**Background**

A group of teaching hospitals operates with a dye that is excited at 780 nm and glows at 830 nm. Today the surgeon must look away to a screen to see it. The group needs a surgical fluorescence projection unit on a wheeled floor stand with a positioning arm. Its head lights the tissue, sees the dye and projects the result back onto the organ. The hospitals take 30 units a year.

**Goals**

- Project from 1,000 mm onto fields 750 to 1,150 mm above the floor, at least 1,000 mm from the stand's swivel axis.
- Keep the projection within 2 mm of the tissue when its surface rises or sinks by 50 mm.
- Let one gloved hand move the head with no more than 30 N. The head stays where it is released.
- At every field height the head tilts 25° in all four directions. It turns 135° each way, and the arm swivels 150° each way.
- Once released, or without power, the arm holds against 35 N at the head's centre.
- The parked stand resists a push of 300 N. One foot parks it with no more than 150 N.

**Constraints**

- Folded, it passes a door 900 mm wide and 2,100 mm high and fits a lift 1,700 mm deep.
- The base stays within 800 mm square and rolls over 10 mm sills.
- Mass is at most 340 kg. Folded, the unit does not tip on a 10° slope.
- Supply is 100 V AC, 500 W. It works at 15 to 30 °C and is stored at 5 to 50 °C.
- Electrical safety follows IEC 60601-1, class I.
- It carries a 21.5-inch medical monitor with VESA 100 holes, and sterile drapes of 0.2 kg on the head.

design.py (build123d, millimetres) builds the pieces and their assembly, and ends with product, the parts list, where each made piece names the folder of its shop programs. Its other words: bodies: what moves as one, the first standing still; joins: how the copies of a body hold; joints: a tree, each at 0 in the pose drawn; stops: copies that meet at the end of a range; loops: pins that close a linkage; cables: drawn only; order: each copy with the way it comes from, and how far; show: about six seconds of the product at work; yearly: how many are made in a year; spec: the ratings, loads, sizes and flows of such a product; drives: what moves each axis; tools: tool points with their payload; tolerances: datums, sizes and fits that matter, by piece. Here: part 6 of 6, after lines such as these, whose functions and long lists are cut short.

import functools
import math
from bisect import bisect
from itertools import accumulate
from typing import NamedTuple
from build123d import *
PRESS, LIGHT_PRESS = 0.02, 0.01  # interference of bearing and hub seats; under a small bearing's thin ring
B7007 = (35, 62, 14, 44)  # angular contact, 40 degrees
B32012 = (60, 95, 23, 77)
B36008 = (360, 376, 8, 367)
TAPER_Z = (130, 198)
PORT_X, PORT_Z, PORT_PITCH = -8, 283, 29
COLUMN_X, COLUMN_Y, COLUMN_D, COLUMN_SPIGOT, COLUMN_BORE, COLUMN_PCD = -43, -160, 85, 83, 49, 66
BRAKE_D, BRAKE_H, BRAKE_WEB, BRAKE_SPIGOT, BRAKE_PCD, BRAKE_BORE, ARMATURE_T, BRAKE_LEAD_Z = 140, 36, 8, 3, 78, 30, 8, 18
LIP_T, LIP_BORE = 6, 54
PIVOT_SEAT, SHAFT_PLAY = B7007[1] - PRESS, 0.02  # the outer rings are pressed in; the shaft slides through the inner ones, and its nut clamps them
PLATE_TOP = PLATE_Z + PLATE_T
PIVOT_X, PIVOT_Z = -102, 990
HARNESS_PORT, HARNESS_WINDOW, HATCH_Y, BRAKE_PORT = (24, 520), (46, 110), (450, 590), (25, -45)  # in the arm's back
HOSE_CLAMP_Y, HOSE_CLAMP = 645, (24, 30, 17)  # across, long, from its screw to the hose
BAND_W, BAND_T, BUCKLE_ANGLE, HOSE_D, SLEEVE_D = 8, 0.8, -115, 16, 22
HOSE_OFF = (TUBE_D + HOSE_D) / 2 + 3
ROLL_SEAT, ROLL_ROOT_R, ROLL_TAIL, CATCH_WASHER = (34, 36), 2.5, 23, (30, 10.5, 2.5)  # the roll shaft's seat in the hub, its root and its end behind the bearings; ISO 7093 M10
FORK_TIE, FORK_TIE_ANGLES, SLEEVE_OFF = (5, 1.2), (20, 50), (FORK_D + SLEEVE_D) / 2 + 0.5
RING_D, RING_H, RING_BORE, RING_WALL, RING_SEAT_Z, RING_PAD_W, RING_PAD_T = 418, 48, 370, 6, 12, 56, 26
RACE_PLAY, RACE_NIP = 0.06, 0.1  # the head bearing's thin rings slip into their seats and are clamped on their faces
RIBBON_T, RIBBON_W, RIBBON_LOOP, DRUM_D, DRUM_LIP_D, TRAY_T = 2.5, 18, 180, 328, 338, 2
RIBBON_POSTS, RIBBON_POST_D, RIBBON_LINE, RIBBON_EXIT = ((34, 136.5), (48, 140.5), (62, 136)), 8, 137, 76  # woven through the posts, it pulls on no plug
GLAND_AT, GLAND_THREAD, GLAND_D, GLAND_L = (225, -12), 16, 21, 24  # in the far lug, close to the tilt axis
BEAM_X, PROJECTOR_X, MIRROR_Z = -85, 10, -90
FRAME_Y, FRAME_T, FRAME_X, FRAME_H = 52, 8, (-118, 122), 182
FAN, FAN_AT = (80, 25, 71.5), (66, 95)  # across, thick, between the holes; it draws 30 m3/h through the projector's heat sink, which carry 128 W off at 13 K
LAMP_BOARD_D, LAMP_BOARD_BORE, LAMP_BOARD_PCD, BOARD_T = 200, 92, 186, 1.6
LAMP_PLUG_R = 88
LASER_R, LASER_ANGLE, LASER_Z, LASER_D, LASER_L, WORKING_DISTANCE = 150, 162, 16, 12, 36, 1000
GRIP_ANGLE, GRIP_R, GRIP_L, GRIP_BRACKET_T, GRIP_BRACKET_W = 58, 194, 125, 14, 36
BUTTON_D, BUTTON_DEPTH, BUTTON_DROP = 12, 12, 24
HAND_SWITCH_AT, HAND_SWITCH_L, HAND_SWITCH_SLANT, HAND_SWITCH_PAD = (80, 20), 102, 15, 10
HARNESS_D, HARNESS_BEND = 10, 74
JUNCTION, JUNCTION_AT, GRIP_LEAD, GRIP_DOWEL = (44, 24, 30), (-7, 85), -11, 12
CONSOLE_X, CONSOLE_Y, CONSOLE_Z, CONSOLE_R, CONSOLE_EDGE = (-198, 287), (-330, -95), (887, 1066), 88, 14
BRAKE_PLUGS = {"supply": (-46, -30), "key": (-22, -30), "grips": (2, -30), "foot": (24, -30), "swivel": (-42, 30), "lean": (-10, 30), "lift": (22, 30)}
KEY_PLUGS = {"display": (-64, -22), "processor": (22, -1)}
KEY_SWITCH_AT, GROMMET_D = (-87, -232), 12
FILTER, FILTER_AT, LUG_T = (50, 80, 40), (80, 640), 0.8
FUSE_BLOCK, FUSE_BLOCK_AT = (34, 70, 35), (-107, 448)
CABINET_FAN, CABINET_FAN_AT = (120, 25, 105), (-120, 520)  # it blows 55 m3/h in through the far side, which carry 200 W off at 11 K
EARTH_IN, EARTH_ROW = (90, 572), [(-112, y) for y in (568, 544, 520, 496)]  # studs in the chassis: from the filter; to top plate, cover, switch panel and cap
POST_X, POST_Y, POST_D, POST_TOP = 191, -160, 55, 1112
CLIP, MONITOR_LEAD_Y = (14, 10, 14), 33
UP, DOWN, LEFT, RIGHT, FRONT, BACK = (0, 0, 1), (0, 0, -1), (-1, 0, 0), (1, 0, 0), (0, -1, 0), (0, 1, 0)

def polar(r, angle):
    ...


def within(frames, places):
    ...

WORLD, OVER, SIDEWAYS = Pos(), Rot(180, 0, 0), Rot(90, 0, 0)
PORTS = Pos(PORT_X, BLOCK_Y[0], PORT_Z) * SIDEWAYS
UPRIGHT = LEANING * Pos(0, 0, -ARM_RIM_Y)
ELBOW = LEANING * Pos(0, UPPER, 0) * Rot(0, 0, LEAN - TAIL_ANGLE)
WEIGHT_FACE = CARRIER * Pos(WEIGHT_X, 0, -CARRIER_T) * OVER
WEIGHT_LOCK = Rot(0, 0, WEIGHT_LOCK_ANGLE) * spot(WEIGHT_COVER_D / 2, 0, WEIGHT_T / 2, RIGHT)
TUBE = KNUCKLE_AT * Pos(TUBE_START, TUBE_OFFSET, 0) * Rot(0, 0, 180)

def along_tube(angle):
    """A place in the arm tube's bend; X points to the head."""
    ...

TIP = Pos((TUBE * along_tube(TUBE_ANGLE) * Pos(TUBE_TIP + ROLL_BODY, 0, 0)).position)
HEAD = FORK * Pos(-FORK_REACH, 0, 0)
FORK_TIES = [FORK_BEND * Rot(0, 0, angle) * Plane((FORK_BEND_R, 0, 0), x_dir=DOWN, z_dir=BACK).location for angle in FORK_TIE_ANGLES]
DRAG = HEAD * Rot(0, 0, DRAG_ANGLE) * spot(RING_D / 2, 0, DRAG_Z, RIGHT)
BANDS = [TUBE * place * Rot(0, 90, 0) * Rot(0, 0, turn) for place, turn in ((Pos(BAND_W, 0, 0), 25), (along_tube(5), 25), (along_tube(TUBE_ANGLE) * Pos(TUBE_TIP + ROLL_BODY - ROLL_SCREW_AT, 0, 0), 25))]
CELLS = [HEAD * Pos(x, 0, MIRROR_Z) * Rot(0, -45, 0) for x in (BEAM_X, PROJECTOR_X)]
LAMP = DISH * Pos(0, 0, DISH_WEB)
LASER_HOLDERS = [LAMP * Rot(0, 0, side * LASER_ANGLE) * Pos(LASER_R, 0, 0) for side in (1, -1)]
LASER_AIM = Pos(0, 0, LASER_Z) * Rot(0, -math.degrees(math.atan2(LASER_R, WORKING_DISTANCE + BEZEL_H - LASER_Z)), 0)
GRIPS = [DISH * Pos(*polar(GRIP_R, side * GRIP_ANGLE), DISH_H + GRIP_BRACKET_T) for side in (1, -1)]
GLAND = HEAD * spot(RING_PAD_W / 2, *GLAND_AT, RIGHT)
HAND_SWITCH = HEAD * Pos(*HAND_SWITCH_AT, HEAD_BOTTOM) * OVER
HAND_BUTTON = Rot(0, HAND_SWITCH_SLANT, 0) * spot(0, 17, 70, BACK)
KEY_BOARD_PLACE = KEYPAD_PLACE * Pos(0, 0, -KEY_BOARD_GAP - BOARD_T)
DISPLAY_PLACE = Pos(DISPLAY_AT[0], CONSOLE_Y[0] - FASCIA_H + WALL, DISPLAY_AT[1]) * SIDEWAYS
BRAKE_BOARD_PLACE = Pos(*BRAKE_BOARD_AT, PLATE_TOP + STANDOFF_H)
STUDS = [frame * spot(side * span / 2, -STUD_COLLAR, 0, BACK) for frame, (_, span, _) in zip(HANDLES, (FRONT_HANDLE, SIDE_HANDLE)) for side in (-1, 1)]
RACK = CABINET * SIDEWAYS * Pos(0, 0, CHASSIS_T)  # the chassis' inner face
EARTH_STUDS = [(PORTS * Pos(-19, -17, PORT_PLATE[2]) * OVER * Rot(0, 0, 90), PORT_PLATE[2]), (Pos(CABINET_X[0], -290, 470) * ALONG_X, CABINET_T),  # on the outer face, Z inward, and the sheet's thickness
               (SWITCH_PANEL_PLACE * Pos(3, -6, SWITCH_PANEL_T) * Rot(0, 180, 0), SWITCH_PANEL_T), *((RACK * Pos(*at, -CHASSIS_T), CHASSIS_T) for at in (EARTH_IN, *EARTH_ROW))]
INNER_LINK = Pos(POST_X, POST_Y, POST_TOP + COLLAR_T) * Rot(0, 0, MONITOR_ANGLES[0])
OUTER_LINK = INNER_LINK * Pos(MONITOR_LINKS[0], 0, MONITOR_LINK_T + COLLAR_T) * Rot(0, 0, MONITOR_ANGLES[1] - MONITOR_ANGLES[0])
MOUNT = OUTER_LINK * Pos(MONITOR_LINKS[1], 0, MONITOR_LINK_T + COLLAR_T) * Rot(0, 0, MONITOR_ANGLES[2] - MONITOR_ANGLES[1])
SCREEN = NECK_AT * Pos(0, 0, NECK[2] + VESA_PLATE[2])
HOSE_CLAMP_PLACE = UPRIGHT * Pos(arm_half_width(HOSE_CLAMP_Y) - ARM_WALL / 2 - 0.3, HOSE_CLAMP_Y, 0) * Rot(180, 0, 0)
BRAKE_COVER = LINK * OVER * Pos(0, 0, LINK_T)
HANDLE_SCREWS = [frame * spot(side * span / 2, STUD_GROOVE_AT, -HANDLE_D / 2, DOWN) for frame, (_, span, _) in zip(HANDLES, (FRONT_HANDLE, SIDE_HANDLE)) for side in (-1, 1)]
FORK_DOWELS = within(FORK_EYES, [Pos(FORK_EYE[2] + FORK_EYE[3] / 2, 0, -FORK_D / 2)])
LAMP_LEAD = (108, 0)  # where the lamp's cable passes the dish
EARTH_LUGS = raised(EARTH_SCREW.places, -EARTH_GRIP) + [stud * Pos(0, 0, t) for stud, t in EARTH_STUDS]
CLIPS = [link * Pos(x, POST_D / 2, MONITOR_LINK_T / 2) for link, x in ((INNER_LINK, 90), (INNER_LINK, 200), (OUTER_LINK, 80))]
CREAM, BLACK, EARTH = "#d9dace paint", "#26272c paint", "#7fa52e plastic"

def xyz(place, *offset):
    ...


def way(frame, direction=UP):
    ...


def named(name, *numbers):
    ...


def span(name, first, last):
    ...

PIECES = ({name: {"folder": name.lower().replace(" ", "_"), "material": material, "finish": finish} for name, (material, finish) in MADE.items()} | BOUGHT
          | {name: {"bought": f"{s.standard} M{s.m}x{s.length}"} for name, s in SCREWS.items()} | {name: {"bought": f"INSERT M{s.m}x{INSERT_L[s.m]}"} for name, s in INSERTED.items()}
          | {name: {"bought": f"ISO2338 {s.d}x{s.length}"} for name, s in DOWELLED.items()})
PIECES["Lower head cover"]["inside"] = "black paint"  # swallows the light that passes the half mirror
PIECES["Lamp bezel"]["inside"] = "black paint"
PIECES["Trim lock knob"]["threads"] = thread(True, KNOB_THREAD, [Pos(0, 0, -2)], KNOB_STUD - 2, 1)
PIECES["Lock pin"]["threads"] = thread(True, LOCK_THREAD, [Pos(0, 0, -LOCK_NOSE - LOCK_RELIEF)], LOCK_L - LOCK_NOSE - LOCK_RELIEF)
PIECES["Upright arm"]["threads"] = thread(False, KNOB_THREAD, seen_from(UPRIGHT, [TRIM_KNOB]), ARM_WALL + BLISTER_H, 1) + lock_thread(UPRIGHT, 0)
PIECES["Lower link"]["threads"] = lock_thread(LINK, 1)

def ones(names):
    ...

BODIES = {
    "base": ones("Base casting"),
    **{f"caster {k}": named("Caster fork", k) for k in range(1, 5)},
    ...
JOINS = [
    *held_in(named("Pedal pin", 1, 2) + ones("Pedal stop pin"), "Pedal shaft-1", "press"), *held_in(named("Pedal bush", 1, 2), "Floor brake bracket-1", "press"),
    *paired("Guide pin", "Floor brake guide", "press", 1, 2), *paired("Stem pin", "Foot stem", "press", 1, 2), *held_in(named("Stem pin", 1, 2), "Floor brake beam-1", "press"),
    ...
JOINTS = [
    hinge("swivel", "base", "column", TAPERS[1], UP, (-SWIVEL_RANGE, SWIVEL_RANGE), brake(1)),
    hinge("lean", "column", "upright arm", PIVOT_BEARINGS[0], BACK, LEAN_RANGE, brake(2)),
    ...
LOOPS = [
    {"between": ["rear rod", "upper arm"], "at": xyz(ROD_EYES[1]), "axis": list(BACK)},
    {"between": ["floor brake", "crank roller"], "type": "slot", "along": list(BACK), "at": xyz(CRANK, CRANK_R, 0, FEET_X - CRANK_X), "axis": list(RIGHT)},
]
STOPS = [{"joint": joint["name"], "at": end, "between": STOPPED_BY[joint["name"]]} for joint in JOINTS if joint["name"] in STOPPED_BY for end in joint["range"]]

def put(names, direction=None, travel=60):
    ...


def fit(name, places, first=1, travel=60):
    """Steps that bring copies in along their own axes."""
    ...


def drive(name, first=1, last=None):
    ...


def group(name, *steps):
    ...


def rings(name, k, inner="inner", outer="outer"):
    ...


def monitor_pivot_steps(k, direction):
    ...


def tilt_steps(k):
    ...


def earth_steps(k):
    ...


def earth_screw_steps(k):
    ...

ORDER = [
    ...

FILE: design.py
    group("gimbal", put("Fork hub"), put("Fork", LEFT), put(named("Fork eye", 1, 2), LEFT), *fit("Fork dowel", FORK_DOWELS), put("Roll stop pin", RIGHT), put("Roll shaft", RIGHT),
          group("roll housing", put("Roll housing"), put("Roll friction washer", LEFT), put(rings("Roll bearing", 1), RIGHT, 120), put("Roll spacer", RIGHT, 120), put(rings("Roll bearing", 2), RIGHT, 120)),
          put("@roll housing", RIGHT, 100), *(put([name], RIGHT) for name in ("Roll thrust washer-1", *named("Roll disc springs", 1, 2), "Roll adjusting nut-1", "Catch washer-1")), *drive("Catch bolt"),
          put("@ring", LEFT, 260), *tilt_steps(1), *tilt_steps(2),
          group("deck", put("Deck"), put(rings("Head bearing", 1), DOWN), put("Drag ring", DOWN), *drive("Drag ring screw"), put("Head stop pin", UP)), put("@deck", UP), put("Keeper ring", UP), *drive("Keeper screw"),
          *(put(name, way(DRAG), 36) for name in ("Friction pad", "Pad disc springs", "Pad set screw"))),
    put("@gimbal", LEFT, 80), *drive("Roll housing screw"), *({"put": [name], "in_place": "tied"} for name in span("Cable band", 1, 3) + named("Fork tie", 1, 2)),
    group("mirrors", put("Mirror cheek"), *(step for k, mirror in ((1, "Half mirror"), (2, "Fold mirror")) for step in (group(mirror.lower(), put([f"Mirror cell-{k}"]), put(mirror, way(CELLS[0]))), put("@" + mirror.lower(), BACK))),
          put(["Mirror cheek-2"], BACK), *drive("Cell screw"), *drive("Cell dowel")),
    put("@mirrors", DOWN, 100), *drive("Cheek screw"), *drive("Deck dowel", 1, 4), put("Head balance weight", DOWN), *drive("Head weight screw"),
    group("optics", put("Optical frame"), put("Projector", FRONT), *drive("Projector screw"), *drive("Projector dowel"), put("Camera shim", FRONT),
          group("camera", put("Camera"), put("Lens", DOWN), put("Band cut filter", DOWN)), put("@camera", FRONT, 100), *drive("Camera screw"), *drive("Camera dowel"), put("Fan", BACK), *drive("Fan screw"),
          put("Head terminal box", BACK), *drive("Terminal box screw")),
    put("@optics", UP, 100), *drive("Frame screw"), *drive("Deck dowel", 5, 6),
    group("lower cover", put("Lower head cover"), *drive("Cover insert"),
          group("hand switch", put("Hand switch case"), *drive("Switch insert"), *fit("Push button", [HAND_SWITCH * HAND_BUTTON], 3)),
          put("@hand switch", DOWN), *drive("Hand switch screw")),
    # The harness' ribbon end goes through the gland, round the ring and between the drum's posts, before tray and upper cover close.
    put("@lower cover", DOWN, 200), put(named("Ribbon tray", 1, 2), DOWN, 20), *drive("Tray screw"), put("Upper head cover", UP, 240), *drive("Head cover screw"), put("Head cover knob", RIGHT),
    put("Lamp dish", DOWN), *drive("Dish screw"), put("Lamp board", DOWN), *drive("Lamp board screw"),
    group("bezel", put("Lamp bezel"), put("Excitation filter", UP), put(ones("Lamp window, Port window"), DOWN)), put("@bezel", DOWN), *drive("Bezel screw"),
    put(named("Laser holder", 1, 2), DOWN), *drive("Laser holder screw"), *fit("Guide laser", within(LASER_HOLDERS, [LASER_AIM])),
    put(named("Grip bracket", 1, 2), DOWN), *drive("Grip bracket screw"), *(put(named(name, 1, 2), DOWN, 140) for name in ("Grip dowel", "Grip", "Grip sleeve", "Grip washer")), *drive("Grip bolt"), put(named("Push button", 1, 2), LEFT, 30),
    put("Weight cover", BACK, 150), *fit("Weight cover sleeve", [WEIGHT_FACE * WEIGHT_LOCK]), *fit("Weight cover knob", [WEIGHT_FACE * WEIGHT_LOCK]),
    put(span("Standoff", 1, 4), UP), put("Brake board", UP), *drive("Brake board screw"), put(ones("Key switch, Switch key"), DOWN), put("Monitor post", UP, 200), *drive("Post screw"),
    group("chassis", put("Cabinet chassis"), *(step for k in range(4, len(EARTH_STUDS) + 1) for step in earth_steps(k))), put("@chassis", DOWN, 30), *drive("Chassis screw"),
    *drive("Stay screw"), put("Cabinet filler", FRONT, 240), *drive("Filler screw"), *earth_screw_steps(1),
    put(ones("Transformer, Power supply, Image processor, Mains filter, Fuse block"), FRONT, 240), *drive("Transformer bolt"), *drive("Rack screw"), *drive("Fuse block screw"),
    # The cables are laid now, and the covers close over them. Harness and lift brake's lead pass the lean shaft with bare crimp contacts, which then go into their plugs.
    put("Back cover", BACK, 30), put(["Grommet-2"], BACK, 20), put("Harness hatch", BACK, 20), *drive("Back cover screw", 5), put("Hose clamp", BACK, 20), *drive("Hose clamp screw"),
    group("pivot shell", put("Pivot shell"), *drive("Display insert"), *drive("Console insert", 1, 2), put("Display", BACK), *drive("Display screw")), put("@pivot shell", LEFT, 200),
    group("console", put("Console shell"), *drive("Key board insert"), *drive("Console insert", 3, 6), put("Key board", BACK, 30), *drive("Key board screw"), put("Keypad", FRONT), put("Grommet", BACK, 20)), put("@console", UP, 240),
    *drive("Console screw"), *fit("Handle stud", STUDS), put("Front handle", FRONT), put("Side handle", RIGHT), *fit("Handle set screw", HANDLE_SCREWS), put("Cabinet cap", DOWN, 30), *drive("Cabinet cap screw"), *earth_screw_steps(2),
    group("cabinet cover", put("Cabinet cover"), put(named("Clinch nut", 1, 2), BACK), *earth_steps(2), group("switch panel", put("Switch panel"), *earth_steps(3)), put("@switch panel", FRONT), *drive("Switch panel screw"),
          put(ones("Power switch, Foot switch socket"), FRONT), *drive("Socket screw", 7, 8), put("Cabinet fan", LEFT), *drive("Cabinet fan screw"), put(span("Cabinet fan nut", 1, 4), LEFT, 20)),
    put("@cabinet cover", FRONT, 260), *drive("Cabinet screw"),
    put("Monitor stop pin", UP), put("Friction collar", UP), put("Inner monitor link", UP), put("Monitor bush", UP), *monitor_pivot_steps(1, UP),
    put(["Monitor stop pin-2"], UP), put(["Friction collar-2"], UP), put("Outer monitor link", UP), put(["Monitor bush-2"], UP), put(["Monitor bush-3"], DOWN), *monitor_pivot_steps(2, UP),
    group("monitor", put("Monitor mount"), put(["Monitor stop pin-3"], DOWN), put(["Friction collar-3"], DOWN), put("Cable port cap", way(SCREEN)),
          put("Monitor neck", way(SCREEN)), put("VESA plate", way(SCREEN)), *drive("Neck screw"), put(ones("Monitor, Monitor screen"), way(SCREEN)), *drive("Monitor screw")),
    put("@monitor", UP), *monitor_pivot_steps(3, DOWN), *(put([f"Cable clip-{k}"], way(place, BACK), 20) for k, place in enumerate(CLIPS, 1)),
]


def cable(d, *legs, finish="black rubber", bend=4):
    """Straight runs and bends of bend x d. Each leg is a body, a frame, and corners in that frame."""
    bodies, points = zip(*[(name, Vector(xyz(frame, *corner))) for name, frame, *corners in legs for corner in corners])
    runs = [b - a for a, b in zip(points, points[1:])]
    wanted = [0, *(bend * d * math.tan(math.radians(a.get_angle(b) / 2)) for a, b in zip(runs, runs[1:])), 0]
    fits = [min(1, run.length / (a + b + 1e-9)) for run, a, b in zip(runs, wanted, wanted[1:])]
    taken = [t * min(fits[max(k - 1, 0):k + 1]) for k, t in enumerate(wanted)]
    through = []
    for k, run in enumerate(runs):
        ahead = run.normalized()
        for name, at in ((bodies[k], points[k] + ahead * taken[k]), (bodies[k + 1], points[k + 1] - ahead * taken[k + 1])):
            if not through or (at - Vector(through[-1][1])).length > 0.5:
                through.append([name, [round(v, 1) for v in at], [round(v, 3) for v in ahead]])
    return {"d": d, "finish": finish, "through": through}


def on(name, frame, *corners):
    return (name, frame, *corners)


def stand(*corners):
    return on("column", WORLD, *corners)


def rack(*corners):
    return on("column", RACK, *corners)


def in_head(*corners):
    return on("head", HEAD, *corners)


def plug(name, rise):
    """Up from a socket of the brake board."""
    return on("column", BRAKE_BOARD_PLACE, (*BRAKE_PLUGS[name], BOARD_T), (*BRAKE_PLUGS[name], rise))


def to_lug(k, rise):
    return on("column", EARTH_LUGS[k - 1], (0, 12, rise), (0, 12, LUG_T))


def through_band(k):
    return on("upper arm", BANDS[k], *[(HOSE_OFF, 0, z) for z in (-22, 22)])


def earth_lead(k, rise, *legs):
    """From a lug on the chassis to one other."""
    return cable(3, on("column", EARTH_LUGS[k - 1], (0, 12, LUG_T), (0, 12, rise)), *legs, finish=EARTH)


def round_the_head(r, first, last):
    """Corners of a polygon that lies on a circle about the head's axis."""
    count = math.ceil(abs(last - first) / 8)
    return [(*polar(r, first + (last - first) * k / count), RIBBON_Z) for k in range(count + 1)]


def video_lead(k):
    x, lane = PORT_X + k * PORT_PITCH, 8 * k - 4
    return cable(2.5, stand((x, -222, PORT_Z), (x, -208, PORT_Z), (COLUMN_X + 5, -208, PORT_Z + lane), (COLUMN_X + 5, -172 + lane, PORT_Z + lane), (COLUMN_X + 9, -172 + lane, 330), (COLUMN_X + 9, -172 + lane, 928),
                            (110, -172 + lane, 928), (110, -172 + lane, 840)))


def grip_lead(k, side):
    x = BEAM_X + polar(GRIP_R, GRIP_ANGLE)[0] + GRIP_LEAD
    inside = [(-5 + 6 * k, 68, 73), (-5 + 6 * k, 72, 40), (x, 72, 0)] + ([(x, 66, -120)] if side > 0 else [(68, 66, -20), (68, -66, -20), (x, -66, -120)])
    return cable(2.5, in_head(*inside, (x, side * 160, -120)), on("head", GRIPS[side > 0], (GRIP_LEAD, 0, -45), (GRIP_LEAD, 0, BUTTON_DROP - BUTTON_D / 2)))


def laser_lead(holder):
    return cable(1.5, on("head", holder, (LAMP_PLUG_R - LASER_R, 0, BOARD_T), (LAMP_PLUG_R - LASER_R, 0, 9), (-1, 0, 9), (-1, 0, 16)))


ELBOW_LOOP = [on("upright arm", UPRIGHT, (HARNESS_PORT[0], HARNESS_PORT[1] + 36, -20)), on("upright arm", HOSE_CLAMP_PLACE, *[(HOSE_CLAMP[2], y, HOSE_CLAMP[0] / 2) for y in (42, -36)]), on("upright arm", UPRIGHT, (108, 765, -70)),
              on("upper arm", ELBOW, (88, -42, -118), (-42, -52, -118))]
ALONG_ARM = [on("upper arm", TUBE, (-28, 22, -42)), through_band(0), through_band(1), on("upper arm", TUBE * along_tube(17), (0, 50, -34)), through_band(2)]
# The sleeve is tied under the fork's far leg. The curve before the ties gives the 20 mm that the side tilt draws out, the bow behind them the 35 of the fore and aft tilt; the gland grips the harness itself.
UNDER_FORK = [on("upper arm", TIP, (10, 46, -24)), on("fork", FORK_TIES[0], (SLEEVE_OFF, 0, -100)), on("fork", FORK_TIES[1], (SLEEVE_OFF, 0, -45.5), (SLEEVE_OFF, 0, 40)), on("fork", HEAD, (190, 322, -58)),
              on("ring", GLAND, (0, 0, GLAND_L + 42), (0, 0, GLAND_L))]
OUT_OF_ARM = on("upright arm", UPRIGHT, (HARNESS_PORT[0], HARNESS_PORT[1] - 42, 22))
RIBBON_Z, WALL_LAP, DRUM_LAP = (RIBBON_W + 1 - RING_H) / 2, RING_D / 2 - RING_WALL - RIBBON_T / 2 - 0.5, (DRUM_D + RIBBON_T) / 2 + 0.5
WOVEN = [(x, RIBBON_LINE + (-1) ** k * (RIBBON_POST_D / 2 + RIBBON_T + 2), RIBBON_Z) for k, (x, _) in enumerate(RIBBON_POSTS)]

# Supply: 100 V 11 A from the inlet through the two-pole breaker switch and the filter to the isolating transformer. The earth core goes to the port plate, and by the filter to the chassis;
# from there one lead each goes to top plate, cabinet cover, switch panel and cap. Each end has a lug, a stud or screw and a toothed washer of its own, on bare metal.
# 100 V isolated: 4 A to the power supply, 1.5 A to the image processor. 24 V 16 A from the power supply to the fuse block, and from there:
#   fuse 5 A: 3.8 A to the brake board. Each grip button, the hand switch and the foot switch have two contacts, on four cores. With the key turned, the first feeds 24 V to a relay in the coils' plus;
#     the second grounds an input of the board's monitor, which then switches one MOSFET a brake, 1.25 A each, for 20 s at most. Either alone keeps the brakes on and sounds the buzzer; without power all three hold.
#   fuse 7.5 A: 6.2 A through the processor's head socket and the harness to the head's terminal box, where each line has its own fuse: projector 5 A (6.3), camera 0.35 A (0.5), fan 0.13 A (0.5),
#     and three lines that the processor switches to the lamp board: emitters 0.6 A (1), white LEDs 0.07 A (0.5), guide lasers 0.03 A (0.5). The harness brings back video and the buttons' two lines.
#   fuse 2 A: 1.3 A with the video to the monitor. Fuse 1 A: 0.2 A to the cabinet's fan. 5 V 0.2 A from the processor to the key board and the display.
CABLES = [
    cable(7, stand((PORT_X - PORT_PITCH, -222, PORT_Z), (COLUMN_X, -200, PORT_Z), (COLUMN_X, -160, PORT_Z), (COLUMN_X + 6, -158, 330), (COLUMN_X + 6, -158, 942), (62, -158, 942), (62, -158, 866), (26, -158, 866)),
          rack((-124, 700, 55), (-124, 600, 140), (84, 600, 140), (84, 413, 140), (84, 413, 199))),  # inlet to switch
    cable(7, rack((92, 421, 199), (92, 421, 110), (98, 470, 70), (98, 545, 20), (80, 570, 20), (80, 600, 20))),  # switch to filter
    cable(7, rack((80, 640, 40), (80, 640, 125), (50, 540, 125), (50, 540, 95))),  # filter to transformer
    cable(2, on("column", PORTS, (-PORT_PITCH, -3, -13), (-PORT_PITCH, -3, -26)), to_lug(3, 26), finish=EARTH, bend=3.5),  # inlet to port plate
    earth_lead(6, 32, rack((EARTH_IN[0], 600, 32))),  # filter to chassis
    earth_lead(7, 30, rack((-122, 600, 30), (-122, 868, 30)), to_lug(1, 24)),  # top plate
    earth_lead(8, 140, rack((-80, 520, 186)), to_lug(4, 30)),  # cabinet cover, with slack to take it off
    earth_lead(9, 160, rack((-40, 500, 175), (40, 480, 175)), to_lug(5, 54)),  # switch panel, likewise
    earth_lead(10, 55, rack((-126, 480, 55), (-126, 415, 55)), to_lug(2, 28)),  # cap
    cable(6, rack((-35, 545, 95), (-35, 545, 122), (-35, 620, 122), (-35, 620, 60))),  # transformer to power supply
    cable(6, rack((0, 552, 95), (0, 552, 122), (20, 660, 122), (20, 710, 122))),  # transformer to processor
    cable(6, rack((-90, 610, 60), (-90, 610, 85), (-100, 475, 85), (-100, 475, FUSE_BLOCK[2]))),  # 24 V to the fuse block
    cable(6, rack((-100, 455, FUSE_BLOCK[2]), (-100, 455, 125), (-70, 670, 125), (-70, 710, 125))),  # fuses to the processor, for head and monitor
    cable(2.5, rack((-100, 425, FUSE_BLOCK[2]), (-100, 425, 150), (60, 445, 150), (122, 445, 150), (122, CABINET_FAN_AT[1] - CABINET_FAN[0] / 2, 150))),  # fuse to the fan, with slack to take the cover off
    cable(5, rack((-116, 440, FUSE_BLOCK[2]), (-116, 440, 100), (-120, 690, 100), (-120, 868, 100), (-80, 868, 100)), stand((70, -203, 975)), on("column", BRAKE_BOARD_PLACE, (*BRAKE_PLUGS["supply"], 46), (*BRAKE_PLUGS["supply"], BOARD_T))),
    cable(3, plug("key", 22), stand((KEY_SWITCH_AT[0] + 40, -270, 951), (*KEY_SWITCH_AT, 948), (*KEY_SWITCH_AT, PLATE_TOP + 4))),
    cable(3, plug("grips", 42), stand((100, -200, 971), (100, -200, 840))),
    cable(3, plug("foot", 42), stand((124, -200, 971), (124, -200, 870)), rack((24, 870, 190), (24, 413, 190), (24, 413, 213))),
    cable(4, plug("swivel", 24), stand((30, -147, 953), (COLUMN_X + 6, -147, 932), (COLUMN_X + 6, -147, 330), (COLUMN_X, -147, PORT_Z), (COLUMN_X, -55.3, PORT_Z))),
    cable(4, plug("lean", 70), stand((40, -150, PIVOT_Z), (PIVOT_X + BRAKE_D / 2, -150, PIVOT_Z))),
    cable(4, plug("lift", 56), stand((100, -246, PIVOT_Z - 5.5), (20, -225, PIVOT_Z - 5.5), (PIVOT_X, -225, PIVOT_Z - 5.5)), on("upright arm", UPRIGHT, (0, -5.5, 120), (0, -5.5, 20), (*BRAKE_PORT, 20), (*BRAKE_PORT, -24), (70, -110, -78), (150, -215, -78)),
          on("counterweight", BRAKE_COVER, (140, 0, BRAKE_LEAD_Z), (BRAKE_D / 2, 0, BRAKE_LEAD_Z))),
    video_lead(0), video_lead(1),
    cable(4, stand((112, -188, 840), (112, -188, 1003)), on("column", KEY_BOARD_PLACE, (*KEY_PLUGS["processor"], -50), (*KEY_PLUGS["processor"], 0))),
    cable(3, on("column", KEY_BOARD_PLACE, (*KEY_PLUGS["display"], 0), (*KEY_PLUGS["display"], -18)), on("column", DISPLAY_PLACE, (20, 0, -26), (20, 0, -7))),
    cable(6, stand((128, -160, 840), (128, -160, 990), (POST_X - 50, -130, CONSOLE_Z[1] - 36), (POST_X - 50, -66, CONSOLE_Z[1] - 36), (POST_X + 5, -66, CONSOLE_Z[1] - 30), (POST_X + 5, -100, 1135)), on("inner monitor link", INNER_LINK, (60, MONITOR_LEAD_Y, 15), (230, MONITOR_LEAD_Y, 15), (310, 120, 30)),
          on("outer monitor link", OUTER_LINK, (35, MONITOR_LEAD_Y, 15), (110, MONITOR_LEAD_Y, 15), (165, 95, 30)), on("monitor", MOUNT, (0, 75, 60), (10, 50, 150), (80, 10, 187)), on("monitor", SCREEN, (80, -70, -60), (80, -70, 0))),
    cable(HARNESS_D, stand((92, -180, 840), (92, -180, PIVOT_Z + 2.5), (10, -240, PIVOT_Z + 2.5), (PIVOT_X, -240, PIVOT_Z + 2.5), (PIVOT_X, -185, PIVOT_Z + 2.5)), on("upright arm", UPRIGHT, (0, 2.5, 41), (0, 2.5, 9), (0, 60, 10), (HARNESS_PORT[0], 200, 30)), OUT_OF_ARM,
          *ELBOW_LOOP, *ALONG_ARM, *UNDER_FORK, on("ring", GLAND, (0, 0, -16)), bend=HARNESS_BEND / HARNESS_D),
    cable(RIBBON_T, on("ring", GLAND, (0, 0, -7), (0, 0, -24)), on("ring", HEAD, (-16, WALL_LAP - 3, RIBBON_Z), *round_the_head(WALL_LAP, 102, RIBBON_LOOP - 8), (*polar(WALL_LAP, RIBBON_LOOP + 5), RIBBON_Z)),
          in_head((*polar(DRUM_LAP, RIBBON_LOOP + 6), RIBBON_Z), *round_the_head(DRUM_LAP, RIBBON_LOOP - 8, 88), *WOVEN, (RIBBON_EXIT, RIBBON_LINE, RIBBON_Z), (RIBBON_EXIT, 96, RIBBON_Z),
                  (JUNCTION_AT[0] - 6, 102, 0), (JUNCTION_AT[0] - 6, 80, 45), (JUNCTION_AT[0] - 6, 80, 73)), bend=7),  # the harness' cores, laid side by side
    cable(HOSE_D, OUT_OF_ARM, *ELBOW_LOOP, *ALONG_ARM, bend=HARNESS_BEND / HOSE_D),  # corrugated hose round the harness
    cable(SLEEVE_D, on(*ALONG_ARM[-1][:2], ALONG_ARM[-1][-1]), *UNDER_FORK, bend=HARNESS_BEND / SLEEVE_D),  # sleeve round the harness
    cable(5, in_head((0, 80, 97), (0, 80, 165), (30, 80, 165), (30, FRAME_Y, 165))),  # projector
    cable(3, in_head((-29, 75, 90), (-48, 75, 90), (-48, 20, 90), (-46, 20, 165), (-55, 20, 165))),  # camera
    cable(2.5, in_head((15, 70, 85), (FAN_AT[0] - FAN[0] / 2, 70, 85))),  # fan
    cable(3, in_head((10, 84, 73), (10, 92, 0), (76, 60, -70), (76, 0, -105), (BEAM_X + LAMP_LEAD[0], 0, -105)), on("head", LAMP, (*LAMP_LEAD, 13), (LAMP_PLUG_R, 0, 13), (LAMP_PLUG_R, 0, BOARD_T)), bend=3.3),
    *map(laser_lead, LASER_HOLDERS), grip_lead(0, 1), grip_lead(1, -1),
    cable(2.2, in_head((10, 72, 73), (16, 72, 0), (84, 56, -40), (*HAND_SWITCH_AT, -120)), on("head", HAND_SWITCH * Rot(0, HAND_SWITCH_SLANT, 0), (0, 0, -12), (0, -1, 70), (0, 6, 70)), bend=3),
]


def bands(*features):
    return {"general": "ISO 2768-mK", "features": [{"at": [round(v, 2) for v in at], "size": size, "ra": 0.8} for at, size in features]}

TOLERANCES = {
    "Spindle": bands(((B32012[0] / 2, 0, TAPER_Z[0] + 10), "js6")), "Swivel hub": bands(((0, 0, TAPER_Z[0] + 10), "JS7"), ((0, 0, TAPER_Z[1] + 10), "JS7")),
    "Pivot housing": bands(((0, 0, LIP_T + 7), "JS7")), "Lower link": bands(((0, 0, -LIP_T - 7), "JS7")), "Knuckle": bands(((0, 0, 0), "JS7")), "Roll housing": bands(((0, 0, -LIP_T - 6), "JS7")),
    "Fork hub": bands(((0, 0, ROLL_SEAT[1] / 2), "JS7")), "Roll shaft": bands(((ROLL_SEAT[0] / 2 + PRESS, 0, ROLL_SEAT[1] / 2), "js6")),
    **{name: bands((((B7007[0] - SHAFT_PLAY) / 2, 0, z), "js6")) for name, z in (("Lean shaft", 40), ("Lower axle", 30), ("Elbow axle", 30))},
    "Deck": bands((((B36008[0] - RACE_PLAY) / 2, 0, RING_SEAT_Z + 4), "js7")), "Gimbal ring": bands((((B36008[1] + RACE_PLAY) / 2, 0, RING_SEAT_Z + 4), "JS7")),
    "together": [["Top plate", "Pivot housing"], ["Mirror cheek", "Mirror cell"], ["Deck", "Mirror cheek"], ["Deck", "Optical frame"], ["Optical frame", "Camera shim"]],
}

product = {
    "name": "Surgical fluorescence projection unit on a counterbalanced arm stand",
    "yearly": 30,
    "pieces": PIECES,
    "bodies": BODIES,
    "joins": JOINS,
    "joints": JOINTS,
    "loops": LOOPS,
    "stops": STOPS,
    "cables": CABLES,
    "order": ORDER,
    "drives": [],  # it is guided by hand; the brakes only hold
    "tools": [{"on": "Lamp dish-1", "at": xyz(LAMP), "payload_kg": 0.2}],  # sterile drapes; the head is the only other load
    "show": [
        {"move": {"swivel": 35, "lift": -22, "monitor swing": -30}, "seconds": 1.5},
        {"move": {"lean": -18, "lift": 8, "fore and aft tilt": 10}, "seconds": 1.3},
        {"move": {"side tilt": 25, "head swivel": 60, "monitor turn": 30}, "seconds": 1.2},
        {"light": True, "seconds": 0.8},
        {"move": {"swivel": -20, "lean": 15, "lift": -35, "side tilt": -20, "fore and aft tilt": 20, "head swivel": -40}, "seconds": 1.6},
        {"move": {"swivel": 0, "lean": 0, "lift": 0, "side tilt": 0, "fore and aft tilt": 0, "head swivel": 0, "monitor swing": 0, "monitor turn": 0}, "seconds": 1.4},
    ],
    "tolerances": TOLERANCES,
    "spec": {"grams": 290000, "size": [2080, 770, 2330], "volts": 100, "watts": 500, "celsius": [5, 50], "mates": [["VESA plate-1", "VESA 100"]]},  # 5 to 50 C is storage; it works at 15 to 30 C
}
